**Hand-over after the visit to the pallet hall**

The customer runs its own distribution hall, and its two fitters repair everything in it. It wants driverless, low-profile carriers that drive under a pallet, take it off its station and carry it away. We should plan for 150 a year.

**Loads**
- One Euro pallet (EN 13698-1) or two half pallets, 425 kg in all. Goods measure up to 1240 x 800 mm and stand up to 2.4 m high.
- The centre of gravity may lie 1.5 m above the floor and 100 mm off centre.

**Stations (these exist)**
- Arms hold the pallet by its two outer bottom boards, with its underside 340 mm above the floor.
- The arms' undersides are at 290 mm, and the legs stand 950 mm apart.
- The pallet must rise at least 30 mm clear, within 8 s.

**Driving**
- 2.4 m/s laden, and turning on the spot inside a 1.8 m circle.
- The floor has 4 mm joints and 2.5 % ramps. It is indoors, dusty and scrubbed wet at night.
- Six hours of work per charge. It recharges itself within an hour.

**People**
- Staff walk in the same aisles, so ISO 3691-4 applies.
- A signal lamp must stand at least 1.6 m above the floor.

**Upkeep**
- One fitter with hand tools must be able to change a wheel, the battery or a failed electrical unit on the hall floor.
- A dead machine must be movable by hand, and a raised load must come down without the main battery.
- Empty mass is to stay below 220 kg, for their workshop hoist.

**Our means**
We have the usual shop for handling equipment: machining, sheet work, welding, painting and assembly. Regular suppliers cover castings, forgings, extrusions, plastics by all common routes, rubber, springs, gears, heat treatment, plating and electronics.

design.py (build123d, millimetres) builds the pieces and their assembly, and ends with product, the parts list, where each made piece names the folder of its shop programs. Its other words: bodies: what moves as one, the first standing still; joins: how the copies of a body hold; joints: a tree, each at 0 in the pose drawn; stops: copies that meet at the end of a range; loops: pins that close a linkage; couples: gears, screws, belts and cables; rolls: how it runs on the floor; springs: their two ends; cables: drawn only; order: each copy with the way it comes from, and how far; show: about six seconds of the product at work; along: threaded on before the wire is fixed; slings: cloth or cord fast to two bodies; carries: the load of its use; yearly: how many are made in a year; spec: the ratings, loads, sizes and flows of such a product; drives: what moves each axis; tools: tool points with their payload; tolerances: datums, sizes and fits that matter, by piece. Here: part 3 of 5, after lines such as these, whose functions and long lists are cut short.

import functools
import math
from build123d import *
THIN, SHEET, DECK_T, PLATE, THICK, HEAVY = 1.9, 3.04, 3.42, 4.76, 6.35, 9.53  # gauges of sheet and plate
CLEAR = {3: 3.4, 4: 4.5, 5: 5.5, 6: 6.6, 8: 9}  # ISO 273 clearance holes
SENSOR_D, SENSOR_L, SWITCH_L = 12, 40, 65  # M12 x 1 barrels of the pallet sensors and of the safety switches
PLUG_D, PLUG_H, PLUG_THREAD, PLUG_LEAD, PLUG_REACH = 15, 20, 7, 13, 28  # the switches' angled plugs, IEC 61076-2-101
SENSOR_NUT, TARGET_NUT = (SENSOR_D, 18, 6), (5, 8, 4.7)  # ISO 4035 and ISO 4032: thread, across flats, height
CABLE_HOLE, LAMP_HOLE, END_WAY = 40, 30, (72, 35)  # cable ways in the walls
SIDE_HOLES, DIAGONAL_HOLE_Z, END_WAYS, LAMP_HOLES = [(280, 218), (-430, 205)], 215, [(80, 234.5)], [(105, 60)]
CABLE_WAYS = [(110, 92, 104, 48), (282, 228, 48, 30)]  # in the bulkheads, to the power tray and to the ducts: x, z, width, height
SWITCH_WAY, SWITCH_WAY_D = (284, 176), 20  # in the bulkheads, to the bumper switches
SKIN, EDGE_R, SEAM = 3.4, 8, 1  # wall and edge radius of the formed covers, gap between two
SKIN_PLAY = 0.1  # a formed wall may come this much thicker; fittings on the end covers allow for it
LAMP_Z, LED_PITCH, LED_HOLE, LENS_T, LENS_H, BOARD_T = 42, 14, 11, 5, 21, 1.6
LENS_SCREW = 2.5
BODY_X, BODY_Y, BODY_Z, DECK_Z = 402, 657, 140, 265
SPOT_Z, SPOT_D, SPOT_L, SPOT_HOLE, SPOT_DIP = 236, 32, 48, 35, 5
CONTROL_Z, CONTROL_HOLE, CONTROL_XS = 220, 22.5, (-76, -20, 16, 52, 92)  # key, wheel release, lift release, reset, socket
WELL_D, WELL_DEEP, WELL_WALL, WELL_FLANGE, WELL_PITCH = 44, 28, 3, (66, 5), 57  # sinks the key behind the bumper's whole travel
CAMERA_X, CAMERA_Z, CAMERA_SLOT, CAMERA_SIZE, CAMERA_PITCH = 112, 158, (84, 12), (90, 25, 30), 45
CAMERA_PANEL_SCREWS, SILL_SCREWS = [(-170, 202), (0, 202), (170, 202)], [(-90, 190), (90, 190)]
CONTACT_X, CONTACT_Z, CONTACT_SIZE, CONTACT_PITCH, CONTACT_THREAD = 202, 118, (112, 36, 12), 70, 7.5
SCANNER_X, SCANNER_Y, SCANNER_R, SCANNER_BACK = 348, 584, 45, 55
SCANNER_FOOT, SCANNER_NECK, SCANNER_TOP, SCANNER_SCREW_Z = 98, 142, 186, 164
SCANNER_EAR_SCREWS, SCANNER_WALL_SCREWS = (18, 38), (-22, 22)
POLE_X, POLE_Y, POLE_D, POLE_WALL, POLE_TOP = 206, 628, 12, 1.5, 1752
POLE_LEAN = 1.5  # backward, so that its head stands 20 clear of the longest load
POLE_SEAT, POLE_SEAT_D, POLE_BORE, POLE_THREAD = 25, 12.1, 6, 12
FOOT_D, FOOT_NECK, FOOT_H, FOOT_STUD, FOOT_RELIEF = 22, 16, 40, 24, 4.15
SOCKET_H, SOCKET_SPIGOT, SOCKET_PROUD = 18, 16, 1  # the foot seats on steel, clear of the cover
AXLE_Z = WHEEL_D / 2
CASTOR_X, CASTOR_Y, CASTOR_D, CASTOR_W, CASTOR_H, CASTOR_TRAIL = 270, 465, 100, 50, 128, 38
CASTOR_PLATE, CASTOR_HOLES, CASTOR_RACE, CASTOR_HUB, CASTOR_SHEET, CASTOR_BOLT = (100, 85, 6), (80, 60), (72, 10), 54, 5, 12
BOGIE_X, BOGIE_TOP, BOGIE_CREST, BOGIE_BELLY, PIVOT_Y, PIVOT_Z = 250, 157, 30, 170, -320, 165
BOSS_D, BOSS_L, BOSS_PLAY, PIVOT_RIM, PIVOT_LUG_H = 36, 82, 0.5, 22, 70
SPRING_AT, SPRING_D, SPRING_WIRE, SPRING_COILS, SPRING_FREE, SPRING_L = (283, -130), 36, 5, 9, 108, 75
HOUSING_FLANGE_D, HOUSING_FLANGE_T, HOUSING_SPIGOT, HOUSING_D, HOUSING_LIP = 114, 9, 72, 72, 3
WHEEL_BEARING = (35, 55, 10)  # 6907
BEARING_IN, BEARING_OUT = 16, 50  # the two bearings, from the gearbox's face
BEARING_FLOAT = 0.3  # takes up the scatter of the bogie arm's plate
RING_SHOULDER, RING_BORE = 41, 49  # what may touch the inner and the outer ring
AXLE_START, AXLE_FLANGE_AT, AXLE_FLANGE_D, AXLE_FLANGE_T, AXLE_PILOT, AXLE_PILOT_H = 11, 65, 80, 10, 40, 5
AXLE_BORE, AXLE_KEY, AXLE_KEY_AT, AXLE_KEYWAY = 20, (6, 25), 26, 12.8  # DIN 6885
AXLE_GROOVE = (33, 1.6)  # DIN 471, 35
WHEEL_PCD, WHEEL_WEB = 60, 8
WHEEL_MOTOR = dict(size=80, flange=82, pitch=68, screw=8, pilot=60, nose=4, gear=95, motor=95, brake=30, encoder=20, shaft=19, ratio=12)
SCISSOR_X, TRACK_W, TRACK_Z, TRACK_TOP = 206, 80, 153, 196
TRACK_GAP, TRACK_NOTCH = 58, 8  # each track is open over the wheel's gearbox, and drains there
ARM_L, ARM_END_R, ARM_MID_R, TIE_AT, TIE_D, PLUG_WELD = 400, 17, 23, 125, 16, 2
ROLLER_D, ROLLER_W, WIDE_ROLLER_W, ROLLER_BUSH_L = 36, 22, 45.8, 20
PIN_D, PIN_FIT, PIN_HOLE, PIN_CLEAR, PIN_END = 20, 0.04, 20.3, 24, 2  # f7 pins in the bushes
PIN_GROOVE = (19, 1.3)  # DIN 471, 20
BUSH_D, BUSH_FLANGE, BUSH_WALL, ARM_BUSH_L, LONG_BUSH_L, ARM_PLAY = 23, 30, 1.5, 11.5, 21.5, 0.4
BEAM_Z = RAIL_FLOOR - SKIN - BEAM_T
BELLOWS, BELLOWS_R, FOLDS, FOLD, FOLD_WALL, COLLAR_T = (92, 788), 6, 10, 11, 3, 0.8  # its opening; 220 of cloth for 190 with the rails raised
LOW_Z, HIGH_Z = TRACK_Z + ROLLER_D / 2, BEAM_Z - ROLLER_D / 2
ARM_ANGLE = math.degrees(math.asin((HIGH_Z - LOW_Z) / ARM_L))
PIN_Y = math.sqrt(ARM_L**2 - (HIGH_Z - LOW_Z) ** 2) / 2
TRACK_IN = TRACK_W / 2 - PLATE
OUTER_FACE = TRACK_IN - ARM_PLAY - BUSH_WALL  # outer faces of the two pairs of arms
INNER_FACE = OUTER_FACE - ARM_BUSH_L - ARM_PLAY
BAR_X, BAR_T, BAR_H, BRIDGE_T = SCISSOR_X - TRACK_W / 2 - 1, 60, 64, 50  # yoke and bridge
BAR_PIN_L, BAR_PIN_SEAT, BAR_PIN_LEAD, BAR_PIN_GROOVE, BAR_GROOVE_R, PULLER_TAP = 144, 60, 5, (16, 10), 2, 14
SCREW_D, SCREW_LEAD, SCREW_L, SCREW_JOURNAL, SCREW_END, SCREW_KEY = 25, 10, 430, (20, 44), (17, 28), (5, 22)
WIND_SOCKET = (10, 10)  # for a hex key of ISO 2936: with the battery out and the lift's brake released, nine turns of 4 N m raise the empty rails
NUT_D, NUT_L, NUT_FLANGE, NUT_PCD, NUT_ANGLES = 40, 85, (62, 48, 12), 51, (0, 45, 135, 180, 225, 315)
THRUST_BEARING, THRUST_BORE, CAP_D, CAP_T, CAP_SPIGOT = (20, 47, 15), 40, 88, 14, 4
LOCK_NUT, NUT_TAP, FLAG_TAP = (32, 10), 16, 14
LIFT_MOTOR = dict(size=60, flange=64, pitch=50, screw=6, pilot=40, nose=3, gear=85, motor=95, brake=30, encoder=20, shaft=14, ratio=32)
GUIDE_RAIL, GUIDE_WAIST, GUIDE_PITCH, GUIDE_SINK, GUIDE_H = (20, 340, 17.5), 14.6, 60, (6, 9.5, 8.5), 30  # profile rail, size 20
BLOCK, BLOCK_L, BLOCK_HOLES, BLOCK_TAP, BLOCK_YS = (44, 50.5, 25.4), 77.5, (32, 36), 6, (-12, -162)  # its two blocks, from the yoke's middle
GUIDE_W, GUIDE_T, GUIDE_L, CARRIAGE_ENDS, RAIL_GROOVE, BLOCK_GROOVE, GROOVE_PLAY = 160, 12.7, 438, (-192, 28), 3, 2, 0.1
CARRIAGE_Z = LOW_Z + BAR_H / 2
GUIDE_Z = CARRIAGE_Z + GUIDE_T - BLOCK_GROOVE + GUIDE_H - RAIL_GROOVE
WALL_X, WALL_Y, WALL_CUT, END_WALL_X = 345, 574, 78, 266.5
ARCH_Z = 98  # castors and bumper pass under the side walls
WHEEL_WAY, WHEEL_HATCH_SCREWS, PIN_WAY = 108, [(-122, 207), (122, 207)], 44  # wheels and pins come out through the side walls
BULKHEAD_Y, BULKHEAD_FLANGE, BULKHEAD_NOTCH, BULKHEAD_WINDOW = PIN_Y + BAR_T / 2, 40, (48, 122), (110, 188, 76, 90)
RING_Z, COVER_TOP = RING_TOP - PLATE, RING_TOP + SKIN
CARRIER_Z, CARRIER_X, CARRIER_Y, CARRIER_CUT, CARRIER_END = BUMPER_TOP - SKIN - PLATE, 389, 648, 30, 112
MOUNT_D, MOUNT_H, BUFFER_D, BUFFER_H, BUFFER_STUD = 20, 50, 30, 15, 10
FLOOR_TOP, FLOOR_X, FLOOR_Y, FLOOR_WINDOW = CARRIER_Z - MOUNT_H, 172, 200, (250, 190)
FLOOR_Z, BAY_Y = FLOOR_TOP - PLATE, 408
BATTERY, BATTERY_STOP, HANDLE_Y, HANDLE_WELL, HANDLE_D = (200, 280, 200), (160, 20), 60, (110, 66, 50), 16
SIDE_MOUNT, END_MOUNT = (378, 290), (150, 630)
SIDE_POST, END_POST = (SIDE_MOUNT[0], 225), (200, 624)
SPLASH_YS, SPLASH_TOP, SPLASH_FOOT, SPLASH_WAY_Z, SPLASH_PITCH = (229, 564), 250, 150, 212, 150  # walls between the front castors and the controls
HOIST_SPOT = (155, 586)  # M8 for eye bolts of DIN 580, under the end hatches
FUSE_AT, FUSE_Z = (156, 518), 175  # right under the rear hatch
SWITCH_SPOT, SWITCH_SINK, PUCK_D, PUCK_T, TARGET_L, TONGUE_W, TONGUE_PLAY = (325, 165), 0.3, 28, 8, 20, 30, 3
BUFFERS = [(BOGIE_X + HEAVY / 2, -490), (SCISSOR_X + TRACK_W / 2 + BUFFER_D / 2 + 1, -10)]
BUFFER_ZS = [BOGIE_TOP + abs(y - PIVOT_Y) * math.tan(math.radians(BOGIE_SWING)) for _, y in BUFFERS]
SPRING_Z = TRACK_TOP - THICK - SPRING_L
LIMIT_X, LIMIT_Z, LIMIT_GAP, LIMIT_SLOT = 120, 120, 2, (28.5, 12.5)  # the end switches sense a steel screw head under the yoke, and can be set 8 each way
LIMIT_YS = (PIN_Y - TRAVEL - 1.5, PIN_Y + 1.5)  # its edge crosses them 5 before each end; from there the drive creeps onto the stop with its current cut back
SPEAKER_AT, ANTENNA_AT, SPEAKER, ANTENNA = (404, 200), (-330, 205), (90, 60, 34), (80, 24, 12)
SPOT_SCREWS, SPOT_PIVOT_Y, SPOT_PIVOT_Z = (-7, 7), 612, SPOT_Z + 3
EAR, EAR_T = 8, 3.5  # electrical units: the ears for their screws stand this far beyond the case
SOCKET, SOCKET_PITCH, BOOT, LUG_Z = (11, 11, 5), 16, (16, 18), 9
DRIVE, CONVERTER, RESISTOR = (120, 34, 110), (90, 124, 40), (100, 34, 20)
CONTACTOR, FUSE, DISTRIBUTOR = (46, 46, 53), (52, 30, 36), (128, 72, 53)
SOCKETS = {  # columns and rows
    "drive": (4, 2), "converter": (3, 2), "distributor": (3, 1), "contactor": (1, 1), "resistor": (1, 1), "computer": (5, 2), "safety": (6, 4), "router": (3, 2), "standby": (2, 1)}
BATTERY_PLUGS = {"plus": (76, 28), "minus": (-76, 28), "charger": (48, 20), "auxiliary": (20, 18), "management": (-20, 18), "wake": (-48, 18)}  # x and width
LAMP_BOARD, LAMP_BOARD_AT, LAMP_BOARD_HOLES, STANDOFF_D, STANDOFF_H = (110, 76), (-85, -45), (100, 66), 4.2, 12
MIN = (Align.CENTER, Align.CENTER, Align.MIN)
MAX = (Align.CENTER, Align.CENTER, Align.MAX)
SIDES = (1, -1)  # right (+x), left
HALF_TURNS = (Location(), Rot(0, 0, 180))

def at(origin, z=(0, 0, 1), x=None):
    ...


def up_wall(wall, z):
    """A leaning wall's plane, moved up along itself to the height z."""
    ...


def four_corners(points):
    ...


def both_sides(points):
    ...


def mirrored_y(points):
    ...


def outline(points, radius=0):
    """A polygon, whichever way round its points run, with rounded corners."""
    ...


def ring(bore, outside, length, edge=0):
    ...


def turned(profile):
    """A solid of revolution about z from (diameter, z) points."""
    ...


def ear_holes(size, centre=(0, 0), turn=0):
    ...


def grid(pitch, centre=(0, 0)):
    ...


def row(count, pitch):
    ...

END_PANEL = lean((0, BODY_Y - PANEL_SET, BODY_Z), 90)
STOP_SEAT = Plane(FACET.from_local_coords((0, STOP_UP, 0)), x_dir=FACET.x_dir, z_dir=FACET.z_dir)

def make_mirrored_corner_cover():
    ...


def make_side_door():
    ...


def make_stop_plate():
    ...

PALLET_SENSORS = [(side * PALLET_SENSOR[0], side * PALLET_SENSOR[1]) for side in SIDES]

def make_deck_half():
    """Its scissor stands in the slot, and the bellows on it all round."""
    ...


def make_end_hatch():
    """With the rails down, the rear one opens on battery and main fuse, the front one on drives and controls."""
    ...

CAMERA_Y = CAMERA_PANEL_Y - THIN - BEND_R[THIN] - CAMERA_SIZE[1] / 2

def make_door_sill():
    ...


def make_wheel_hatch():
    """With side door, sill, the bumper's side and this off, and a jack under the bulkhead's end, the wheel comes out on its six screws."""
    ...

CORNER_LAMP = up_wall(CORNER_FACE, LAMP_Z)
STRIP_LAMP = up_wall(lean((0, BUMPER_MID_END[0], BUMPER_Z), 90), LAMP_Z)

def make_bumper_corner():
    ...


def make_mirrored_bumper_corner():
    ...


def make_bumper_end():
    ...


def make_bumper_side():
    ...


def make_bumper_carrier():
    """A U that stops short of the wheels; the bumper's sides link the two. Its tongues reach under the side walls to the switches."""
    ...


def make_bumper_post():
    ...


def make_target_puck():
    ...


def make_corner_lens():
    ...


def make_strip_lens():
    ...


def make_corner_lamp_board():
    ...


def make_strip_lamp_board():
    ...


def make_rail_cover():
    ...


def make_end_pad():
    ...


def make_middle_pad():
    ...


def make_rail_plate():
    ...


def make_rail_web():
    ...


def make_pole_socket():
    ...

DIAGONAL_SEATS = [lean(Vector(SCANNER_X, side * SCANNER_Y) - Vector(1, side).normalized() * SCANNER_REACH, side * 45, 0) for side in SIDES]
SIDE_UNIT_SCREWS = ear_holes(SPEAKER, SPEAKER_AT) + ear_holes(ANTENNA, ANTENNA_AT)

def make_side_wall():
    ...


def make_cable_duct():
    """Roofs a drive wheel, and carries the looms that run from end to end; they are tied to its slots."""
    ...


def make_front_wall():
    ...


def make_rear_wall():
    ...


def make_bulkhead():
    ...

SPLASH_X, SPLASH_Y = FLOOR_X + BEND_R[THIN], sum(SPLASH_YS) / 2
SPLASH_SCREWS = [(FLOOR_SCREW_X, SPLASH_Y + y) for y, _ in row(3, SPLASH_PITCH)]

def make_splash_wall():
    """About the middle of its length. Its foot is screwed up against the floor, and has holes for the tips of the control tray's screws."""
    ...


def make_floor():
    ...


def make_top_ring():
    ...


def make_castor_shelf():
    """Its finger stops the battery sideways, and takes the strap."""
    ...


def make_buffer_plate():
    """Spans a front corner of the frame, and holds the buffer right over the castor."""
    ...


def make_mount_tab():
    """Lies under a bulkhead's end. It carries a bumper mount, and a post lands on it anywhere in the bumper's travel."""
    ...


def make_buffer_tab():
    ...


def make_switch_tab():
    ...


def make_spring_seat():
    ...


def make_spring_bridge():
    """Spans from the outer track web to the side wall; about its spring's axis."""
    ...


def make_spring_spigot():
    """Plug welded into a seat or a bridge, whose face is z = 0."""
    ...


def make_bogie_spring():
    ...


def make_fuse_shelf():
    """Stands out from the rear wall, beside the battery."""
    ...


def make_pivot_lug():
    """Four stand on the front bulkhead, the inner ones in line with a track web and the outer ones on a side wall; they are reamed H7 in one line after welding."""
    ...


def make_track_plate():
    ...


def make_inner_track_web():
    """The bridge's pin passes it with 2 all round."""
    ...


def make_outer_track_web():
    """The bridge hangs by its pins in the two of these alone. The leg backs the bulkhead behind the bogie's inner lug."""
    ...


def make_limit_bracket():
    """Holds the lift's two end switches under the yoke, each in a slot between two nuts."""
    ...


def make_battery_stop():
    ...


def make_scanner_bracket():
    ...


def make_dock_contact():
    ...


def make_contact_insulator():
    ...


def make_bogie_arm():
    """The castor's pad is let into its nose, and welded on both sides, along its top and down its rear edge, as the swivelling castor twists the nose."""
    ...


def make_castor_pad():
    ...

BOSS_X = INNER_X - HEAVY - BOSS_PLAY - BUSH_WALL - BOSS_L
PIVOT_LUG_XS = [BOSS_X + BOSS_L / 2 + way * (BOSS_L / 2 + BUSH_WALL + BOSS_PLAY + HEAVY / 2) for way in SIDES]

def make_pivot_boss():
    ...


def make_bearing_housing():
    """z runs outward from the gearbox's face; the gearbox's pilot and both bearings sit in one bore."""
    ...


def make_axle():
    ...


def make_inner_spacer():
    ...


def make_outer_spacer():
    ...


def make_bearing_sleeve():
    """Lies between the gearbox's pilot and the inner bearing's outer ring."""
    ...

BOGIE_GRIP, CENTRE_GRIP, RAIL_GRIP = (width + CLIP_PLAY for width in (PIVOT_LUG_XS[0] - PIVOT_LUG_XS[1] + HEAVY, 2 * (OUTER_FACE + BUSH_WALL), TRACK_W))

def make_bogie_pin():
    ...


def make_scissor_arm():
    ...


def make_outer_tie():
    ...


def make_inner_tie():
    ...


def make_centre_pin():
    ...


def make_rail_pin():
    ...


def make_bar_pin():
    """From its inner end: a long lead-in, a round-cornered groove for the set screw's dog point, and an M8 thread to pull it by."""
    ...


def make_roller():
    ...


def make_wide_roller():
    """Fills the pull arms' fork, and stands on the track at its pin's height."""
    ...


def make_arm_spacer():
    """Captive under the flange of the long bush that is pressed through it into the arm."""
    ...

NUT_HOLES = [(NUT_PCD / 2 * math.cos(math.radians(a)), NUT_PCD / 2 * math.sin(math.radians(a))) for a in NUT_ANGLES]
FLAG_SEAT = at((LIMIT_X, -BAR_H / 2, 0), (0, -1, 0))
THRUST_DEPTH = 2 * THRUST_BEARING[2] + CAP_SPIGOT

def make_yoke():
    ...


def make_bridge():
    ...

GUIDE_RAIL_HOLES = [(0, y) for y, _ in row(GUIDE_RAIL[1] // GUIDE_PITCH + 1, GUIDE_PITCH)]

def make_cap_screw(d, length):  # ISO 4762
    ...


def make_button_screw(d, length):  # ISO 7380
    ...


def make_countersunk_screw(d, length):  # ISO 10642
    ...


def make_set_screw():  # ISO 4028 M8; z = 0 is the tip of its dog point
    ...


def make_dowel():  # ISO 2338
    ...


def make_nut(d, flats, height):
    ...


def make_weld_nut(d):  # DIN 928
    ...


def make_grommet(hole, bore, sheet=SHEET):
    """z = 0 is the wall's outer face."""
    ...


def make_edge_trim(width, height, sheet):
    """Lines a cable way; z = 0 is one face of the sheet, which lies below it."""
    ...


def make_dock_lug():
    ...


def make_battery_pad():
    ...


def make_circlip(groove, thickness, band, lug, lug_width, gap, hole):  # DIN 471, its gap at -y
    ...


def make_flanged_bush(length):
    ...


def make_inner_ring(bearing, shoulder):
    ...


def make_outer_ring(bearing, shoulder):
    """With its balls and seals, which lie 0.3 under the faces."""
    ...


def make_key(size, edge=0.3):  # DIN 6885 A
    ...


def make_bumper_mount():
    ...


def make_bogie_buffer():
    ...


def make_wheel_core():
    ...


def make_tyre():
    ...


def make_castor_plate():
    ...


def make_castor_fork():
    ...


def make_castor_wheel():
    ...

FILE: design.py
def make_ball_screw():
    """z = 0 is the shoulder on the thrust bearings; the drive end points to +z."""
    (journal, reach), (end, length) = SCREW_JOURNAL, SCREW_END
    with BuildPart() as screw:
        add(turned([(0, -SCREW_L), (SCREW_D - 3, -SCREW_L), (SCREW_D, 1.5 - SCREW_L), (SCREW_D, 0), (journal, 0), (journal, reach), (end, reach), (end, reach + length - 0.5), (end - 1, reach + length), (0, reach + length)]))
        with Locations(SCREW_KEY_SEAT):
            add(make_key(SCREW_KEY, 0), mode=Mode.SUBTRACT)
        with BuildSketch(Plane.XY.offset(-SCREW_L)):
            RegularPolygon(WIND_SOCKET[0] / 2, 6, major_radius=False)
        extrude(amount=WIND_SOCKET[1], mode=Mode.SUBTRACT)
    return screw.part


SCREW_KEY_SEAT = at((SCREW_END[0] / 2 - 3, 0, SCREW_JOURNAL[1] + SCREW_END[1] / 2 + 1), (1, 0, 0), (0, 0, 1))
AXLE_KEY_SEAT = at((AXLE_BORE / 2 - 3.5, 0, AXLE_KEY_AT), (1, 0, 0), (0, 0, 1))


def make_ball_nut():
    d, flats, thickness = NUT_FLANGE
    with BuildPart() as nut:
        with BuildSketch():
            Circle(d / 2)
            Rectangle(d, flats, mode=Mode.INTERSECT)
            with Locations(NUT_HOLES):
                Circle(CLEAR[6] / 2, mode=Mode.SUBTRACT)
        extrude(amount=-thickness)
        Cylinder(NUT_D / 2 - 0.01, NUT_L - thickness, align=MIN)
        Hole(SCREW_D / 2)
    return nut.part


def guide_bar(length, play=0):
    """The profile rail's section, grown by play, along y."""
    side, waist, height = GUIDE_RAIL[0] / 2 + play, GUIDE_WAIST / 2 + play, GUIDE_RAIL[2]
    half = [(side, 0), (side, 0.45 * height), (waist, 0.58 * height), (waist, 0.68 * height), (side, 0.8 * height), (side, height - 1 + play), (side - 1, height + play)]
    with BuildPart() as bar:
        with BuildSketch(Plane.XZ):
            add(outline(half + [(-x, z) for x, z in half[::-1]]))
        extrude(amount=length / 2, both=True)
    return bar.part


def make_guide_rail():
    hole, head, depth = GUIDE_SINK
    with BuildPart() as rail:
        add(guide_bar(GUIDE_RAIL[1]))
        with Locations([(x, y, GUIDE_RAIL[2]) for x, y in GUIDE_RAIL_HOLES]):
            CounterBoreHole(hole / 2, head / 2, depth)
    return rail.part


def make_guide_block():
    """z = 0 is its rail's seat."""
    width, _, height = BLOCK
    with BuildPart() as block:
        with Locations((0, 0, GUIDE_H - height)):
            Box(*BLOCK, align=MIN)
            chamfer(block.edges().filter_by(Axis.Y).group_by(Axis.Z)[-1], 0.6)
            Box(width - 1.4, BLOCK_L, height - 1.3, align=MIN)  # end caps with their seals
        add(guide_bar(BLOCK_L, 0.15), mode=Mode.SUBTRACT)
        with Locations([(x, y, GUIDE_H) for x, y in grid(BLOCK_HOLES)]):
            Hole(5 / 2, depth=BLOCK_TAP)
    return block.part


def make_bellows():
    """Folded shut round a scissor and its beam; z = 0 is the deck. Self-adhesive hook-and-loop tape holds a collar on the deck and one under the rail plate."""
    height = BEAM_Z - DECK_Z
    with BuildPart() as bellows:
        for wall, mode in ((FOLD_WALL, Mode.ADD), (0, Mode.SUBTRACT)):
            for k in range(2 * FOLDS + 1):
                with BuildSketch(Plane.XY.offset(COLLAR_T + k * (height - 2 * COLLAR_T) / (2 * FOLDS))):
                    RectangleRounded(*[size + 2 * (wall + FOLD * (k % 2)) for size in BELLOWS], BELLOWS_R + wall + FOLD * (k % 2))
            loft(ruled=True, mode=mode)
        with BuildSketch(Plane.XY, Plane.XY.offset(height - COLLAR_T)):
            RectangleRounded(*[size + 2 * (FOLD_WALL + FOLD) for size in BELLOWS], BELLOWS_R + FOLD_WALL + FOLD)
            RectangleRounded(*BELLOWS, BELLOWS_R, mode=Mode.SUBTRACT)
        extrude(amount=COLLAR_T)
    return bellows.part


def make_lock_nut():
    d, height = LOCK_NUT
    with BuildPart() as nut:
        add(turned([(SCREW_JOURNAL[0], 0), (d - 5, 0), (d, 2), (d, height), (SCREW_JOURNAL[0], height)]))
        with PolarLocations(d / 2, 4):
            Box(4, 4, 2 * height, mode=Mode.SUBTRACT)
    return nut.part


# ---------------------------------------------------------------- bought: servo gearmotors; z = 0 is the flange's face, the motor lies at -z
FLANGE_T, JOURNAL_D, SUN_D, END_SHIELD = 20, 30, 12, 10


def square(size, top, length, corner):
    with BuildPart() as block:
        with BuildSketch(Plane.XY.offset(top)) as face:
            Rectangle(size, size)
            chamfer(face.vertices(), corner)
        extrude(amount=-length)
    return block.part


def make_gear_case(m):
    with BuildPart() as case:
        add(square(m["flange"], 0, FLANGE_T, 3))
        Cylinder(m["size"] / 2 - 0.5, m["gear"], align=MAX)
        add(square(m["size"], END_SHIELD - m["gear"], END_SHIELD, 5))
        Cylinder(m["pilot"] / 2 - 0.01, m["nose"], align=MIN)
        add(turned([(0, m["nose"]), (JOURNAL_D + 0.1, m["nose"]), (JOURNAL_D + 0.1, -FLANGE_T), (m["size"] - 14, -FLANGE_T), (m["size"] - 14, END_SHIELD - m["gear"]),
                    (m["shaft"] + 0.1, END_SHIELD - m["gear"]), (m["shaft"] + 0.1, -m["gear"]), (0, -m["gear"])]), mode=Mode.SUBTRACT)
        with Locations(grid([m["pitch"]] * 2)):
            Hole(m["screw"] / 2, depth=FLANGE_T - 2)
    return case.part


def planet_carrier(m):
    planet, deep = (m["size"] - 15 - SUN_D) / 2 - 0.5, m["gear"] - END_SHIELD - 0.1
    with BuildPart() as carrier:
        add(turned([(0, m["nose"]), (JOURNAL_D, m["nose"]), (JOURNAL_D, -FLANGE_T - 0.1), (m["size"] - 16, -FLANGE_T - 0.1), (m["size"] - 16, -FLANGE_T - 14), (0, -FLANGE_T - 14)]))
        with Locations((0, 0, -FLANGE_T - 14)):
            with PolarLocations(SUN_D / 2 + planet / 2 + 0.4, 3):
                Cylinder(planet / 2, deep - FLANGE_T - 14, align=MAX)
    return carrier.part


def make_wheel_gear_output():
    with BuildPart() as output:
        add(planet_carrier(WHEEL_MOTOR))
        Cylinder(AXLE_BORE / 2 - 0.01, 41, align=MIN)
        with Locations(AXLE_KEY_SEAT):
            add(make_key(AXLE_KEY, 0), mode=Mode.SUBTRACT)
    return output.part


def make_lift_gear_output():
    with BuildPart() as output:
        add(planet_carrier(LIFT_MOTOR))
        with BuildSketch(Plane.XY.offset(LIFT_MOTOR["nose"])):
            Circle(SCREW_END[0] / 2 + 0.01)
            Rectangle(SCREW_END[0] / 2 + 2.3, SCREW_KEY[0], align=(Align.MIN, Align.CENTER))
        extrude(amount=-SCREW_END[1] - 1, mode=Mode.SUBTRACT)
    return output.part


def motor_stations(m):
    """Rear faces of gearbox, motor, brake and encoder."""
    return [-sum(m[k] for k in ("gear", "motor", "brake", "encoder")[: n + 1]) for n in range(4)]


def power_socket(m):
    return at((-m["size"] / 2 - 16, 0, motor_stations(m)[1] + 22), (-1, 0, 0))


def signal_socket(m):
    return at((-0.36 * m["size"] - 9, 0, motor_stations(m)[3] + 12), (-1, 0, 0))


def make_motor_case(m):
    front, rear, _, _ = motor_stations(m)
    with BuildPart() as case:
        add(square(m["size"], front, m["motor"], 0.14 * m["size"]))
        with Locations(power_socket(m)):
            Box(24, 24, 20, align=MAX)
        with Locations((0, 0, front - END_SHIELD)):
            Cylinder(m["size"] / 2 - 4, m["motor"] - 2 * END_SHIELD, align=MAX, mode=Mode.SUBTRACT)
        Hole(m["shaft"] / 2 + 0.05, depth=-rear)
    return case.part


def make_motor_stator(m):
    front, rear, _, _ = motor_stations(m)
    with BuildPart() as stator:
        with Locations((0, 0, rear + END_SHIELD + 4)):
            add(ring(m["size"] / 2 + 1, m["size"] - 8, front - rear - 2 * END_SHIELD - 8))
    return stator.part


def make_motor_rotor(m):
    """Sun pinion, shaft, magnets, brake disc and code disc."""
    front, rear, brake, _ = motor_stations(m)
    steps = [(SUN_D, -FLANGE_T - 15), (m["shaft"], front + END_SHIELD), (m["size"] / 2, front - END_SHIELD - 0.1), (m["shaft"], rear + END_SHIELD + 0.1),
             (m["size"] - 20, rear - 1), (m["shaft"], rear - 6), (m["size"] / 2, brake - 4), (0, brake - 6)]
    return turned([(0, steps[0][1]), *[point for (d, z), (_, below) in zip(steps, steps[1:]) for point in ((d, z), (d, below))], (0, steps[-1][1])])


def make_motor_brake(m):
    _, rear, brake, _ = motor_stations(m)
    return turned([(m["size"] - 18, rear), (m["size"] - 4, rear), (m["size"] - 4, brake), (m["shaft"] + 1, brake), (m["shaft"] + 1, rear - 6.3), (m["size"] - 18, rear - 6.3)])


def make_motor_encoder(m):
    _, _, brake, end = motor_stations(m)
    d = 0.72 * m["size"]
    with BuildPart() as encoder:
        add(turned([(d - 6, brake), (d, brake), (d, end + 3), (d - 6, end), (0, end), (0, brake - 8), (d - 6, brake - 8)]))
        with Locations(signal_socket(m)):
            Box(12, 12, 11, align=MAX)
    return encoder.part


# ---------------------------------------------------------------- bought: sensors, controls and electrical units
def make_scanner_body():
    """About its mirror's axis, looking along +x; it hangs upside down."""
    with BuildPart() as body:
        with BuildSketch(Plane.XY.offset(SCANNER_NECK)):
            Circle(SCANNER_R)
            Rectangle(SCANNER_BACK, 2 * SCANNER_R, align=(Align.MAX, Align.CENTER))
        extrude(amount=SCANNER_TOP - SCANNER_NECK)
        with Locations((-30, 0, SCANNER_TOP)):  # system plug
            Box(24, 40, 12, align=MIN)
        with Locations([at((-back, side * SCANNER_R, SCANNER_SCREW_Z), (0, side, 0)) for side in SIDES for back in SCANNER_EAR_SCREWS]):
            Hole(5 / 2, depth=8)
    return body.part


def make_scanner_hood():
    with BuildPart() as hood:
        add(turned([(0, SCANNER_FOOT), (106, SCANNER_FOOT), (106, SCANNER_FOOT + 3), (2 * SCANNER_R, SCANNER_FOOT + 4), (54, SCANNER_NECK), (0, SCANNER_NECK)]))
        with BuildSketch(Plane.XY.offset(SCANNER_FOOT)):  # ribbed column in its blind quarter
            add(outline([(-26, -22), (-26, 22), (-SCANNER_BACK, SCANNER_R), (-SCANNER_BACK, -SCANNER_R)]))
            with Locations([(-x, side * y) for side in SIDES for x, y in ((42, 35), (49, 40.5))]):
                Circle(2, mode=Mode.SUBTRACT)
        extrude(amount=SCANNER_NECK - SCANNER_FOOT)
    return hood.part


def make_camera():
    length, depth, height = CAMERA_SIZE
    with BuildPart() as camera:
        with BuildSketch(Plane.XZ):
            RectangleRounded(length, height, 10, align=(Align.CENTER, Align.MIN))
        extrude(amount=depth / 2, both=True)
        with Locations([at((x, depth / 2, CAMERA_Z - BODY_Z - THIN), (0, 1, 0)) for x in (-30, -8, 18, 32)]):  # two imagers, projector, colour lens
            Hole(4, depth=1)
        with Locations(row(2, CAMERA_PITCH)):
            Hole(4 / 2, depth=6)
    return camera.part


def make_spotlight():
    """About its tilt axis (x), shining along +z."""
    with BuildPart() as lamp:
        add(turned([(0, -14), (SPOT_D - 8, -14), (SPOT_D, -8), (SPOT_D, SPOT_L - 18), (0, SPOT_L - 18)]))
        Cylinder(6, SPOT_D + 4, rotation=(0, 90, 0))
        with Locations([at((side * (SPOT_D / 2 + 2), 0, 0), (side, 0, 0)) for side in SIDES]):
            Hole(4 / 2, depth=6)
    return lamp.part


def make_spotlight_lens():
    with BuildPart() as lens:
        with Locations((0, 0, SPOT_L - 18)):
            Cylinder(SPOT_D / 2, 6, align=MIN)
        fillet(lens.edges().group_by(Axis.Z)[-1], 4)
    return lens.part


def make_pole_lamp():
    with BuildPart() as lamp:
        Cylinder(11, 20, align=MIN)
        fillet(lamp.edges().group_by(Axis.Z)[-1], 10)
        Cylinder(POLE_THREAD / 2, 10, align=MAX)
    return lamp.part


def make_barrel_sensor(length):
    """Its sensing face is z = 0."""
    with BuildPart() as sensor:
        Cylinder(SENSOR_D / 2, length, align=MAX)
        chamfer(sensor.edges().filter_by(GeomType.CIRCLE), 0.6)
    return sensor.part


def make_switch_plug():
    """z = 0 is the barrel's end; the lead leaves along x."""
    with BuildPart() as plug:
        add(turned([(0, 0), (SENSOR_D, 0), (SENSOR_D, PLUG_THREAD), (PLUG_D, PLUG_THREAD), (PLUG_D, 2 - PLUG_H), (PLUG_D - 4, -PLUG_H), (0, -PLUG_H)]))
        with Locations(at((0, 0, -PLUG_LEAD), (1, 0, 0))):
            Cone(5.5, 4, PLUG_REACH, align=MIN)
    return plug.part

STOP_THREAD, STOP_NECK, STOP_COLLAR, STOP_HEAD, STOP_RISE, STOP_TRAVEL, STOP_PANEL, STOP_DEEP = 16, 9.5, (20, 5), (30, 14), 27, 4, 2, 28


def make_stop_body():
    with BuildPart() as body:
        Cylinder(STOP_COLLAR[0] / 2, STOP_COLLAR[1], align=MIN)
        fillet(body.edges().group_by(Axis.Z)[-1], 1.2)
        Cylinder(STOP_THREAD / 2, STOP_NECK, align=MAX)
        with Locations((0, 0, STOP_COLLAR[1])):
            Hole(6.71, depth=STOP_TRAVEL + 1)
    return body.part


def make_stop_head():
    with BuildPart() as head:
        with Locations((0, 0, STOP_RISE)):
            Cylinder(STOP_HEAD[0] / 2, STOP_HEAD[1], align=MAX)
        fillet(head.edges().group_by(Axis.Z)[-1], STOP_HEAD[1] / 2)
        fillet(head.edges().group_by(Axis.Z)[0], 1.5)
        with Locations((0, 0, STOP_COLLAR[1] - 0.8)):
            Cylinder(6.56, STOP_RISE - STOP_COLLAR[1] - 2, align=MIN)
        with BuildSketch(Plane.XY.offset(STOP_RISE)):  # arrows that show the way to turn
            for angle in (0, 120, 240):
                SlotArc(CenterArc((0, 0), 5.7, angle, 60), 1.05)
                with Locations(Rot(0, 0, angle) * Pos(5.7, 0) * Rot(0, 0, 30)):
                    RegularPolygon(2.1, 3)
        extrude(amount=-0.7, mode=Mode.SUBTRACT)
    return head.part


def make_panel_nut(thread, d, panel=0):
    with BuildPart() as nut:
        with Locations((0, 0, -panel)):
            Cylinder(d / 2, 4, align=MAX)
            with PolarLocations(d / 2, 12):
                Cylinder(0.05 * d, 4, align=MAX, mode=Mode.SUBTRACT)
        Hole(thread / 2)
    return nut.part


def make_stop_contacts():
    with BuildPart() as block:
        with BuildSketch(Plane.XY.offset(-STOP_NECK)):  # coupling on the body's end
            RectangleRounded(STOP_COLLAR[0], STOP_COLLAR[0], 2)
        extrude(amount=-6)
        with Locations([(x, 0, -STOP_DEEP) for x, _ in row(2, 8.8)]):
            Box(8.5, 17.8, STOP_DEEP - STOP_NECK - 6, align=MIN)
        with Locations([(x, y, -STOP_DEEP) for x, y in grid((8.8, 13.32))]):  # solder tabs
            Box(2.8, 0.5, 6, align=MAX)
    return block.part


CONTROL_THREAD, CONTROL_NECK, KEY_NECK, KEY_BLOCK, KEY_TURN = 22, 34, 14, (30, 30, 22), [-45, 90]


def make_control_barrel(neck=CONTROL_NECK):
    return turned([(0, -neck), (CONTROL_THREAD, -neck), (CONTROL_THREAD, 0), (30, 0), (30, 7.5), (27, 9), (19.2, 9), (19.2, 1), (0, 1)])


def make_key_contacts():
    """Clips onto the key switch's end; its leads leave sideways."""
    with BuildPart() as block:
        with BuildSketch(Plane.XY.offset(-KEY_NECK)):
            RectangleRounded(*KEY_BLOCK[:2], 2)
        extrude(amount=-KEY_BLOCK[2])
    return block.part


def make_control_button():
    return turned([(0, 1), (19, 1), (19, 9), (17, 10), (0, 10)])


def make_control_key():
    with BuildPart() as key:
        add(make_control_button())
        with BuildSketch(Plane.YZ):
            with Locations((0, 14)):
                Rectangle(8, 12)
            with Locations((0, 28)):
                RectangleRounded(24, 20, 7)
        extrude(amount=1, both=True)
    return key.part


def make_charging_socket():
    """Its two poles and its pilot contact lie sunk, out of a finger's reach."""
    with BuildPart() as socket:
        add(turned([(0, -CONTROL_NECK), (CONTROL_THREAD, -CONTROL_NECK), (CONTROL_THREAD, 0), (32, 0), (32, 4), (28, 4), (28, 14), (24, 14), (24, 2), (20, 2), (20, 13), (0, 13)]))
        for d, spots in ((5, row(2, 10)), (2.5, [(0, -6)])):
            with Locations([(x, y, 13) for x, y in spots]):
                Hole(d / 2, depth=14)
    return socket.part


def socket_spots(size, columns, rows):
    """Rows of sockets along a case's top, from its +y edge inward."""
    return [(x, size[1] // 8 * 4 - 8 - SOCKET_PITCH * k) for k in range(rows) for x, _ in row(columns, size[0] // columns)]


def stud_spots(size):
    return row(2, size[0] / 2)


def cased_unit(size, sockets=None, fins=0, studs=False, side_socket=False):
    """A case on a base with two ears. Keyed sockets, fins and two M6 studs in insulating boots stand on its top, and a single socket on its +y face."""
    length, width, height = size
    with BuildPart() as unit:
        Box(*size, align=MIN)
        chamfer(unit.edges().group_by(Axis.Z)[-1], 2)
        with BuildSketch():
            RectangleRounded(length + 2 * EAR + 4, min(width, 22), 3)
            with Locations(ear_holes(size)):
                Circle(CLEAR[4] / 2, mode=Mode.SUBTRACT)
        extrude(amount=EAR_T)
        if fins:
            with Locations([(x, socket_spots(size, *sockets)[-1][1] - SOCKET_PITCH / 2, height) for x, _ in row(fins, (length - 10) / fins)]):
                Box(4, 2 * width, 12, align=(Align.CENTER, Align.MAX, Align.CENTER), mode=Mode.SUBTRACT)
        if sockets:
            with Locations([(x, y, height) for x, y in socket_spots(size, *sockets)]):
                Box(*SOCKET, align=MIN)
        if studs:
            with Locations([(x, y, height) for x, y in stud_spots(size)]):
                Cylinder(BOOT[0] / 2, BOOT[1], align=MIN)
        if side_socket:
            with Locations(at((0, width / 2, height / 2), (0, 1, 0), (1, 0, 0))):
                Box(SOCKET[0], 7, SOCKET[2], align=MIN)
    return unit.part


def make_speaker():
    with BuildPart() as speaker:
        add(cased_unit(SPEAKER, side_socket=True))
        with Locations((0, 0, SPEAKER[2])):
            Cone(8, 24, 8, align=MAX, mode=Mode.SUBTRACT)
    return speaker.part


def make_battery():
    length, width, height = BATTERY
    with BuildPart() as battery:
        Box(*BATTERY, align=MIN)
        fillet(battery.edges().filter_by(Axis.Z), 8)
        chamfer(battery.edges().group_by(Axis.Z)[-1], 3)
        for x, plug in BATTERY_PLUGS.values():
            with Locations((x, 30 - width / 2, height)):
                Box(plug, 30, 16, align=MIN)
        with Locations([(0, side * HANDLE_Y, height) for side in SIDES]):  # two sunk handles
            Box(*HANDLE_WELL, align=MAX, mode=Mode.SUBTRACT)
            with Locations((0, 0, -HANDLE_D / 2 - 1)):
                Cylinder(HANDLE_D / 2, HANDLE_WELL[0], rotation=(0, 90, 0))
    return battery.part


# ---------------------------------------------------------------- places
UP, DOWN, FRONT, REAR, RIGHT, LEFT = [0, 0, 1], [0, 0, -1], [0, -1, 0], [0, 1, 0], [1, 0, 0], [-1, 0, 0]
FLIP = Rot(180, 0, 0)
REAR_END, FRONT_END = HALF_TURNS
MID_Z = (LOW_Z + HIGH_Z) / 2
CLIP_T = 1.2


def slab(x, thickness):
    """Stands a flat piece upright and lengthwise, with its middle at x."""
    return Location(Plane.YZ.offset(x - thickness / 2))


def outward(side, x, y, z):
    return at((side * x, y, z), (side, 0, 0), (0, 0, -side))


def from_above(spots, z):
    return [Pos(x, y, z) for x, y in spots]


def from_below(spots, z):
    return [Pos(x, y, z) * FLIP for x, y in spots]


def on(bases, places):
    return [base * place for base in bases for place in places]


def four_ways(plane):
    """Rear right, rear left, front left, front right."""
    o, x, z = plane.origin, plane.x_dir, plane.z_dir
    return on(HALF_TURNS, [Location(plane), at((-o.X, o.Y, o.Z), (-z.X, z.Y, z.Z), (x.X, -x.Y, -x.Z))])


def across(x, y, z):
    return Location(Plane.YZ.offset(x)) * Pos(y, z)


def clips(pins, grip):
    return on(pins, [Pos(0, 0, grip / 2), Pos(0, 0, -grip / 2 - CLIP_T)])


def units(base, group, key):
    _, turn, centres = group[key]
    return [base * Pos(x, y) * Rot(0, 0, turn) for x, y in centres]


HUBS = [at((side * BOGIE_X, 0, AXLE_Z), (side, 0, 0), DOWN) for side in SIDES]
BOSSES = [outward(side, BOSS_X, PIVOT_Y, PIVOT_Z) for side in SIDES]
BOGIE_PINS = [across(side * sum(PIVOT_LUG_XS) / 2, PIVOT_Y, PIVOT_Z) for side in SIDES]
CASTOR_SPOTS = [(side * CASTOR_X, y) for y in (-CASTOR_Y, CASTOR_Y) for side in SIDES]  # front right, front left, rear right, rear left
CASTORS = from_above(CASTOR_SPOTS, CASTOR_H)
PULL_ARMS, PIVOT_ARMS = ([across(side * SCISSOR_X, 0, MID_Z) * Rot(0, 0, angle) for side in SIDES] for angle in (-ARM_ANGLE, ARM_ANGLE))
CENTRE_PINS, LOW_ROLLING, HIGH_FIXED, HIGH_ROLLING = (
    [across(side * SCISSOR_X, y, z) for side in SIDES] for y, z in ((0, MID_Z), (PIN_Y, LOW_Z), (-PIN_Y, HIGH_Z), (PIN_Y, HIGH_Z)))
BRIDGE, YOKE = (at((0, y, LOW_Z), FRONT, RIGHT) for y in (-PIN_Y, PIN_Y))
BALL_SCREW = BRIDGE * Pos(0, 0, BRIDGE_T / 2 - THRUST_DEPTH) * Rot(0, 0, 180)
LIFT_GEARBOX = BRIDGE * Pos(0, 0, BRIDGE_T / 2 + CAP_T) * Rot(0, 180, 0)
LIFT_SERVO = LIFT_GEARBOX * Rot(0, 0, -90)  # its sockets face the hatch
BALL_NUT = YOKE * Pos(0, 0, -BAR_T / 2)
BAR_TOPS = [Pos(0, -PIN_Y, GUIDE_Z), Pos(0, PIN_Y, CARRIAGE_Z)]
GUIDE, CARRIAGE = BAR_TOPS[0] * Pos(0, 0, GUIDE_T) * Rot(0, 180, 0), BAR_TOPS[1]
RAIL_SEAT = GUIDE * Pos(0, 0, GUIDE_T - RAIL_GROOVE)
END_WALL = Location(Plane.XZ.offset(WALL_Y - SHEET))
END_FACES = [turn * Location(Plane.XZ.offset(WALL_Y)) for turn in HALF_TURNS]  # front, rear
SIDE_FACES = [turn * Location(Plane.YZ.offset(WALL_X)) for turn in HALF_TURNS]  # right, left
BUFFER_SEATS = [Pos(side * x, y, z) for side in SIDES for (x, y), z in zip(BUFFERS, BUFFER_ZS)]
SPRINGS = [Pos(*spot, SPRING_Z) * turn for spot, turn in zip(both_sides([SPRING_AT]), HALF_TURNS)]
SPLASH_WALLS = on([Pos(0, -SPLASH_Y)], HALF_TURNS)
POWER_BASE, CONTROL_BASE, FLOOR_BASE, SHELF_BASE = Pos(0, 0, FLOOR_Z), Pos(0, -BAY_Y, FLOOR_TOP + PLATE), Pos(0, 0, FLOOR_TOP), Pos(0, 0, FUSE_Z)
SCANNERS = on(HALF_TURNS, [Pos(SCANNER_X, SCANNER_Y) * Rot(0, 0, 45)])
SCANNER_SEATS = on(HALF_TURNS, [Location(DIAGONAL_SEATS[0]) * Pos(0, SCANNER_SCREW_Z)])
CAMERAS = [turn * Pos(x, CAMERA_Y, BODY_Z + THIN) for turn, x in ((FRONT_END, -CAMERA_X), (FRONT_END, CAMERA_X), (REAR_END, 0))]
SPOT_SEAT = END_FACES[0] * Pos(0, SPOT_PIVOT_Z)
SPOTLIGHT = SPOT_SEAT * Pos(0, 0, SPOT_PIVOT_Y - WALL_Y) * Rot(SPOT_DIP, 0, 0)
CONTACTS = on([END_WALL], from_above(both_sides([(CONTACT_X, CONTACT_Z)]), 0))
CORNER_LAMPS, STRIP_LAMPS = four_ways(CORNER_LAMP), on(HALF_TURNS, [Location(STRIP_LAMP)])
STOPS = four_ways(STOP_SEAT)
KEY_MOUTH, *CONTROL_MOUTHS = (Location(up_wall(END_PANEL, CONTROL_Z)) * Pos(-x, 0) for x in CONTROL_XS)
KEY_SEAT, CONTROLS = KEY_MOUTH * Pos(0, 0, -WELL_DEEP), on(CONTROL_MOUTHS, [Pos(0, 0, SKIN_PLAY)])
SWITCH_TABS = on(HALF_TURNS, [Pos(*spot, ARCH_Z) * turn for spot, turn in zip(both_sides([SWITCH_SPOT]), HALF_TURNS[::-1])])
TARGETS = on(SWITCH_TABS, [Pos(0, 0, CARRIER_Z + PLATE - ARCH_Z)])
SWITCHES = on(SWITCH_TABS, [Pos(0, 0, SWITCH_SINK) * FLIP])
MOUNT_SPOTS, POST_SPOTS = both_sides([SIDE_MOUNT, END_MOUNT]), both_sides([SIDE_POST, END_POST])
POLE = Pos(POLE_X, POLE_Y, RING_Z) * Rot(-POLE_LEAN, 0, 0) * Pos(0, 0, -RING_Z - FOOT_D / 2 * math.sin(math.radians(POLE_LEAN)))
LIMIT_SPOTS = [(LIMIT_X, y) for y in LIMIT_YS]
LIMITS = on(from_above(LIMIT_SPOTS, LOW_Z - BAR_H / 2 - 8 - LIMIT_GAP), [Rot(0, 0, 180)])
SWITCH_PLUGS = on(SWITCHES + LIMITS, [Pos(0, 0, -SWITCH_L)])
PALLET_SEATS = from_above(PALLET_SENSORS, DECK_Z - 1)
SPEAKERS, ANTENNAS = on(SIDE_FACES, [Pos(SPEAKER_AT)]), on(SIDE_FACES, [Pos(ANTENNA_AT)])
LAMP_DRIVER = CONTROL_BASE * Pos(*LAMP_BOARD_AT, STANDOFF_H - PLATE)
PACK = Pos(0, BAY_Y, FLOOR_TOP)
LUGS = [place * FLIP * Rot(0, 0, turn) for place, turn in zip(CONTACTS, (180, 0))]
M5_SEATS = (on(END_FACES, from_above(CAMERA_PANEL_SCREWS, 0)), on(SIDE_FACES, from_above(SILL_SCREWS, 0)), on(SCANNER_SEATS, from_above([(x, 0) for x in SCANNER_WALL_SCREWS], 0)),
            on(SIDE_FACES, from_above(WHEEL_HATCH_SCREWS, 0)))
M4_SEATS = on(SIDE_FACES, from_above(SIDE_UNIT_SCREWS, 0)), on([SPOT_SEAT], from_above([(0, y) for y in SPOT_SCREWS], 0))
BEHIND_WALL = [Pos(0, 0, -SHEET) * FLIP]
M5_NUTS, M4_NUTS = (on(sum(seats, []), BEHIND_WALL) for seats in (M5_SEATS, M4_SEATS))
GROMMETS = on(SIDE_FACES, from_above(SIDE_HOLES, 0)) + on(HALF_TURNS, [Location(seat) * Pos(0, DIAGONAL_HOLE_Z) for seat in DIAGONAL_SEATS])
LAMP_GROMMETS, END_TRIMS = (on(END_FACES, from_above(both_sides(spots), 0)) for spots in (LAMP_HOLES, END_WAYS))
BULKHEAD_FACES = [turn * Location(Plane.XZ.offset(BULKHEAD_Y + PLATE)) for turn in HALF_TURNS]
POWER_TRIMS, SIDE_TRIMS = (on(BULKHEAD_FACES, from_above(both_sides([way[:2]]), 0)) for way in CABLE_WAYS)
SWITCH_GROMMETS = on(BULKHEAD_FACES, from_above(both_sides([SWITCH_WAY]), 0))

if __name__ == "__main__":
    # pieces of which there are several
    side_wall, bulkhead, floor, shelf, mount_tab, buffer_tab = make_side_wall(), make_bulkhead(), make_floor(), make_castor_shelf(), make_mount_tab(), make_buffer_tab()
    track_plate, inner_web, outer_web, pivot_lug = make_track_plate(), make_inner_track_web(), make_outer_track_web(), make_pivot_lug()
    duct, wheel_hatch, end_hatch, buffer_plate, switch_tab = make_cable_duct(), make_wheel_hatch(), make_end_hatch(), make_buffer_plate(), make_switch_tab()
    bogie_arm, castor_pad, boss, bogie_pin, housing, axle = make_bogie_arm(), make_castor_pad(), make_pivot_boss(), make_bogie_pin(), make_bearing_housing(), make_axle()
    inner_spacer, outer_spacer, bearing_sleeve = make_inner_spacer(), make_outer_spacer(), make_bearing_sleeve()
    wheel_core, tyre, axle_key = make_wheel_core(), make_tyre(), make_key(AXLE_KEY)
    wheel_inner, wheel_outer = make_inner_ring(WHEEL_BEARING, RING_SHOULDER), make_outer_ring(WHEEL_BEARING, RING_SHOULDER)
    thrust_inner, thrust_outer = make_inner_ring(THRUST_BEARING, 30), make_outer_ring(THRUST_BEARING, 30)
    gear_case, gear_output, motor_case, stator = make_gear_case(WHEEL_MOTOR), make_wheel_gear_output(), make_motor_case(WHEEL_MOTOR), make_motor_stator(WHEEL_MOTOR)
    rotor, brake, encoder = make_motor_rotor(WHEEL_MOTOR), make_motor_brake(WHEEL_MOTOR), make_motor_encoder(WHEEL_MOTOR)
    castor_plate, castor_fork, castor_wheel = make_castor_plate(), make_castor_fork(), make_castor_wheel()
    arm, outer_tie, inner_tie, roller, wide_roller, arm_spacer = make_scissor_arm(), make_outer_tie(), make_inner_tie(), make_roller(), make_wide_roller(), make_arm_spacer()
    centre_pin, rail_pin, bar_pin, dowel, guide_block, bellows = make_centre_pin(), make_rail_pin(), make_bar_pin(), make_dowel(), make_guide_block(), make_bellows()
    arm_bush, long_bush, roller_bush = make_flanged_bush(ARM_BUSH_L), make_flanged_bush(LONG_BUSH_L), ring(PIN_D, BUSH_D, ROLLER_BUSH_L)
    pin_clip, axle_clip = make_circlip(PIN_GROOVE[0], CLIP_T, 2.6, 4, 4, 3.6, 2), make_circlip(AXLE_GROOVE[0], 1.5, 3.9, 5.6, 5, 5, 2.5)
    rail_plate, rail_web, rail_cover, end_pad, middle_pad = make_rail_plate(), make_rail_web(), make_rail_cover(), make_end_pad(), make_middle_pad()
    carrier, bumper_corner, mirrored_bumper, bumper_end, bumper_side = make_bumper_carrier(), make_bumper_corner(), make_mirrored_bumper_corner(), make_bumper_end(), make_bumper_side()
    corner_lens, strip_lens, corner_board, strip_board = make_corner_lens(), make_strip_lens(), make_corner_lamp_board(), make_strip_lamp_board()
    mount, buffer, post, puck, plug = make_bumper_mount(), make_bogie_buffer(), make_bumper_post(), make_target_puck(), make_switch_plug()
    spring, spring_seat, spring_bridge, spigot = make_bogie_spring(), make_spring_seat(), make_spring_bridge(), make_spring_spigot()
    splash_wall, splash_trim, switch_grommet, hoist_nut = make_splash_wall(), make_edge_trim(*CABLE_WAYS[0][2:], THIN), make_grommet(SWITCH_WAY_D, 10, PLATE), make_weld_nut(8)
    mirrored_cover, door, sill, stop_plate = make_mirrored_corner_cover(), make_side_door(), make_door_sill(), make_stop_plate()
    stop_body, stop_head, stop_nut, stop_contacts = make_stop_body(), make_stop_head(), make_panel_nut(STOP_THREAD, STOP_COLLAR[0], STOP_PANEL), make_stop_contacts()
    barrel, button, control_nut = make_control_barrel(), make_control_button(), make_panel_nut(CONTROL_THREAD, 29)
    scanner_bracket, scanner_body, scanner_hood, camera = make_scanner_bracket(), make_scanner_body(), make_scanner_hood(), make_camera()
    contact, insulator, sensor, switch = make_dock_contact(), make_contact_insulator(), make_barrel_sensor(SENSOR_L), make_barrel_sensor(SWITCH_L)
    drive, contactor, speaker, antenna, standoff = cased_unit(DRIVE, SOCKETS["drive"]), cased_unit(CONTACTOR, SOCKETS["contactor"], studs=True), make_speaker(), cased_unit(ANTENNA, side_socket=True), ring(3, STANDOFF_D, STANDOFF_H)
    m3x6, m3x8, m3x10, m4x6, m4x8, m4x10, m5x8, m5x10, m5x12, m6x12, m6x16, m8x16, m8x30 = (
        make_button_screw(d, length) for d, lengths in ((3, (6, 8, 10)), (4, (6, 8, 10)), (5, (8, 10, 12)), (6, (12, 16)), (8, (16, 30))) for length in lengths)
    weld_nut_4, weld_nut_5, grommet, lamp_grommet = make_weld_nut(4), make_weld_nut(5), make_grommet(CABLE_HOLE, 32), make_grommet(LAMP_HOLE, 24)
    end_trim, (power_trim, side_trim) = make_edge_trim(*END_WAY, SHEET), (make_edge_trim(*way[2:], PLATE) for way in CABLE_WAYS)
    battery_stop, battery_pad, lug, deck_half = make_battery_stop(), make_battery_pad(), make_dock_lug(), make_deck_half()
    lamp_screw, guide_rail_screw, nut_screw, gearbox_screw, flag_screw, castor_screw, flange_screw = (
        make_cap_screw(*size) for size in ((LENS_SCREW, 10), (5, 20), (6, 25), (6, 80), (8, 12), (8, 16), (8, 30)))
    sunk_8, block_screw, target_screw = (make_countersunk_screw(*size) for size in ((4, 8), (5, 16), (5, TARGET_L)))
    set_screw, sensor_nut, target_nut = make_set_screw(), make_nut(*SENSOR_NUT), make_nut(*TARGET_NUT)
    pull_faces, pivot_faces = (on(arms, [Pos(0, 0, face), Pos(0, 0, -face) * FLIP]) for arms, face in ((PULL_ARMS, OUTER_FACE), (PIVOT_ARMS, INNER_FACE)))
    behind = -SKIN - BOARD_T

    assembly = Compound(children=[
        *[turn * bulkhead for turn in HALF_TURNS],  # Bulkhead
        *[turn * side_wall for turn in HALF_TURNS],  # Side wall
        END_WALL * make_front_wall(),  # Front wall-1
        FRONT_END * END_WALL * make_rear_wall(),  # Rear wall-1
        *[turn * Pos(0, 0, FLOOR_Z) * floor for turn in HALF_TURNS],  # Floor
        *[place * shelf for place in (Pos(0, 0, CASTOR_H), Pos(0, 0, CASTOR_H + HEAVY) * Rot(0, 180, 0))],  # Castor shelf
        *[Pos(side * SCISSOR_X, way * (BULKHEAD_Y + TRACK_GAP) / 2, TRACK_Z - PLATE) * track_plate for side in SIDES for way in SIDES],  # Track plate
        *[slab(side * (SCISSOR_X - TRACK_IN - PLATE / 2), PLATE) * inner_web for side in SIDES],  # Inner track web
        *[slab(side * (SCISSOR_X + TRACK_IN + PLATE / 2), PLATE) * outer_web for side in SIDES],  # Outer track web
        make_limit_bracket(),  # Limit bracket-1
        *[place * mount_tab for place in on(HALF_TURNS, [Pos(0, 0, FLOOR_Z), Pos(0, 0, FLOOR_TOP) * Rot(0, 180, 0)])],  # Mount tab
        *[Pos(side * BUFFERS[1][0], BUFFERS[1][1], BUFFER_ZS[1] + BUFFER_H) * turn * buffer_tab for side, turn in zip(SIDES, HALF_TURNS)],  # Buffer tab
        *[Pos(0, 0, BUFFER_ZS[0] + BUFFER_H) * place * buffer_plate for place in (Pos(0, 0, THICK) * FLIP, FRONT_END)],  # Buffer plate
        *[slab(side * x, HEAVY) * pivot_lug for side in SIDES for x in PIVOT_LUG_XS],  # Pivot lug
        *[place * switch_tab for place in SWITCH_TABS],  # Switch tab
        *[place * Pos(0, 0, SPRING_L) * spring_bridge for place in SPRINGS],  # Spring bridge
        SHELF_BASE * Pos(0, 0, -PLATE) * make_fuse_shelf(),  # Fuse shelf-1
        *[turn * duct for turn in HALF_TURNS],  # Cable duct
        Pos(0, 0, RING_Z) * make_top_ring(),  # Top ring-1
        POLE * Pos(0, 0, RING_Z - SOCKET_H) * make_pole_socket(),  # Pole socket-1
        *[PACK * Pos(0, side * (BATTERY[1] + BATTERY_STOP[1] + 2) / 2) * battery_stop for side in SIDES],  # Battery stop
        *[place * weld_nut_5 for place in M5_NUTS],  # Large weld nut
        *[place * weld_nut_4 for place in M4_NUTS],  # Small weld nut
        *[place * hoist_nut for place in from_below(four_corners([HOIST_SPOT]), RING_Z)],  # Hoist nut
        *[place * grommet for place in GROMMETS],  # Grommet
        *[place * lamp_grommet for place in LAMP_GROMMETS],  # Lamp grommet
        *[place * switch_grommet for place in SWITCH_GROMMETS],  # Switch grommet
        *[place * end_trim for place in END_TRIMS],  # End way trim
        *[place * power_trim for place in POWER_TRIMS],  # Power way trim
        *[place * side_trim for place in SIDE_TRIMS],  # Side way trim
        *[place * buffer for place in BUFFER_SEATS],  # Bogie buffer
        *[place * splash_wall for place in SPLASH_WALLS],  # Splash wall
        *[place * across(SPLASH_X + THIN, 0, SPLASH_WAY_Z) * splash_trim for place in SPLASH_WALLS],  # Splash way trim
        *[place * m4x6 for place in from_below(mirrored_y(both_sides(SPLASH_SCREWS)), FLOOR_Z - THIN)],  # Splash wall screw

        *[slab(side * (BOGIE_X + HEAVY / 2), HEAVY) * bogie_arm for side in SIDES],  # Bogie arm
        *[place * castor_pad for place in CASTORS[:2]],  # Castor pad
        *[place * boss for place in BOSSES],  # Pivot boss
        *[place * Pos(0, 0, -THICK) * spring_seat for place in SPRINGS],  # Spring seat
        *[place * spigot for place in SPRINGS + on(SPRINGS, [Pos(0, 0, SPRING_L) * FLIP])],  # Spring spigot
        *[place * spring for place in SPRINGS],  # Bogie spring
        *[place * long_bush for place in on(BOSSES, [Pos(0, 0, BOSS_L), FLIP])],  # Bogie bush
        *[place * bogie_pin for place in BOGIE_PINS],  # Bogie pin
        *[place * pin_clip for place in clips(BOGIE_PINS, BOGIE_GRIP)],  # Bogie circlip
        *[hub * housing for hub in HUBS],  # Bearing housing
        *[place * wheel_outer for place in on(HUBS, [Pos(0, 0, BEARING_OUT), Pos(0, 0, BEARING_IN)])],  # Wheel bearing outer ring
        *[place * wheel_inner for place in on(HUBS, [Pos(0, 0, BEARING_OUT), Pos(0, 0, BEARING_IN)])],  # Wheel bearing inner ring
        *[hub * Pos(0, 0, BEARING_IN + WHEEL_BEARING[2]) * inner_spacer for hub in HUBS],  # Inner spacer
        *[hub * Pos(0, 0, BEARING_IN + WHEEL_BEARING[2]) * outer_spacer for hub in HUBS],  # Outer spacer
        *[hub * Pos(0, 0, WHEEL_MOTOR["nose"] + BEARING_FLOAT / 2) * bearing_sleeve for hub in HUBS],  # Bearing sleeve
        *[hub * axle for hub in HUBS],  # Axle
        *[hub * Pos(0, 0, BEARING_IN - 1.5) * axle_clip for hub in HUBS],  # Axle circlip
        *[hub * AXLE_KEY_SEAT * axle_key for hub in HUBS],  # Axle key
        *[hub * gear_case for hub in HUBS],  # Wheel gearbox
        *[hub * gear_output for hub in HUBS],  # Wheel gear output
        *[hub * motor_case for hub in HUBS],  # Wheel motor case
        *[hub * stator for hub in HUBS],  # Wheel motor stator
        *[hub * rotor for hub in HUBS],  # Wheel motor rotor
        *[hub * brake for hub in HUBS],  # Wheel brake
        *[hub * encoder for hub in HUBS],  # Wheel encoder

        *[place * flange_screw for place in on(HUBS, from_above(grid([WHEEL_MOTOR["pitch"]] * 2), HEAVY + HOUSING_FLANGE_T))],  # Flange screw
        *[hub * wheel_core for hub in HUBS],  # Wheel core
        *[hub * tyre for hub in HUBS],  # Tyre
        *[hub * Rot(0, 0, 60 * k) * Pos(WHEEL_PCD / 2, 0, AXLE_FLANGE_AT + AXLE_FLANGE_T + WHEEL_WEB) * m8x16 for hub in HUBS for k in range(6)],  # Wheel screw
        *[place * castor_plate for place in CASTORS],  # Castor plate
        *[place * Rot(0, 0, -90) * castor_fork for place in CASTORS],  # Castor fork
        *[place * Rot(0, 0, -90) * castor_wheel for place in CASTORS],  # Castor wheel
        *[place * castor_screw for place in on(CASTORS, from_below(grid(CASTOR_HOLES), -CASTOR_PLATE[2]))],  # Castor screw

        *[place * Pos(0, 0, -HEAVY) * arm for place in pull_faces + pivot_faces],  # Scissor arm
        *[place * outer_tie for place in on(PULL_ARMS, from_above(row(2, 2 * TIE_AT), 0))],  # Outer tie
        *[place * inner_tie for place in on(PIVOT_ARMS, from_above(row(2, 2 * TIE_AT), 0))],  # Inner tie
        *[place * arm_bush for place in on(pull_faces, from_above(row(3, ARM_L / 2), 0)) + pivot_faces],  # Arm bush
        *[place * arm_spacer for place in on(pivot_faces, from_above(row(2, ARM_L), 0))],  # Arm spacer
        *[place * long_bush for place in on(pivot_faces, from_above(row(2, ARM_L), OUTER_FACE - INNER_FACE))],  # Spacer bush
        *[place * centre_pin for place in CENTRE_PINS],  # Centre pin
        *[place * pin_clip for place in clips(CENTRE_PINS, CENTRE_GRIP)],  # Centre circlip
        *[place * Pos(0, 0, -ROLLER_W / 2) * roller for place in HIGH_ROLLING],  # Roller
        *[place * Pos(0, 0, -WIDE_ROLLER_W / 2) * wide_roller for place in LOW_ROLLING],  # Wide roller
        *[place * Pos(0, 0, -ROLLER_BUSH_L / 2) * roller_bush for place in HIGH_ROLLING + on(LOW_ROLLING, [Pos(0, 0, side * ((WIDE_ROLLER_W - ROLLER_BUSH_L) / 2 - 1)) for side in SIDES])],  # Roller bush
        BRIDGE * make_bridge(),  # Bridge-1
        YOKE * make_yoke(),  # Yoke-1
        YOKE * FLAG_SEAT * flag_screw,  # Flag screw-1
        *[outward(side, BAR_X - BAR_PIN_SEAT, y, LOW_Z) * bar_pin for y in (-PIN_Y, PIN_Y) for side in SIDES],  # Bar pin
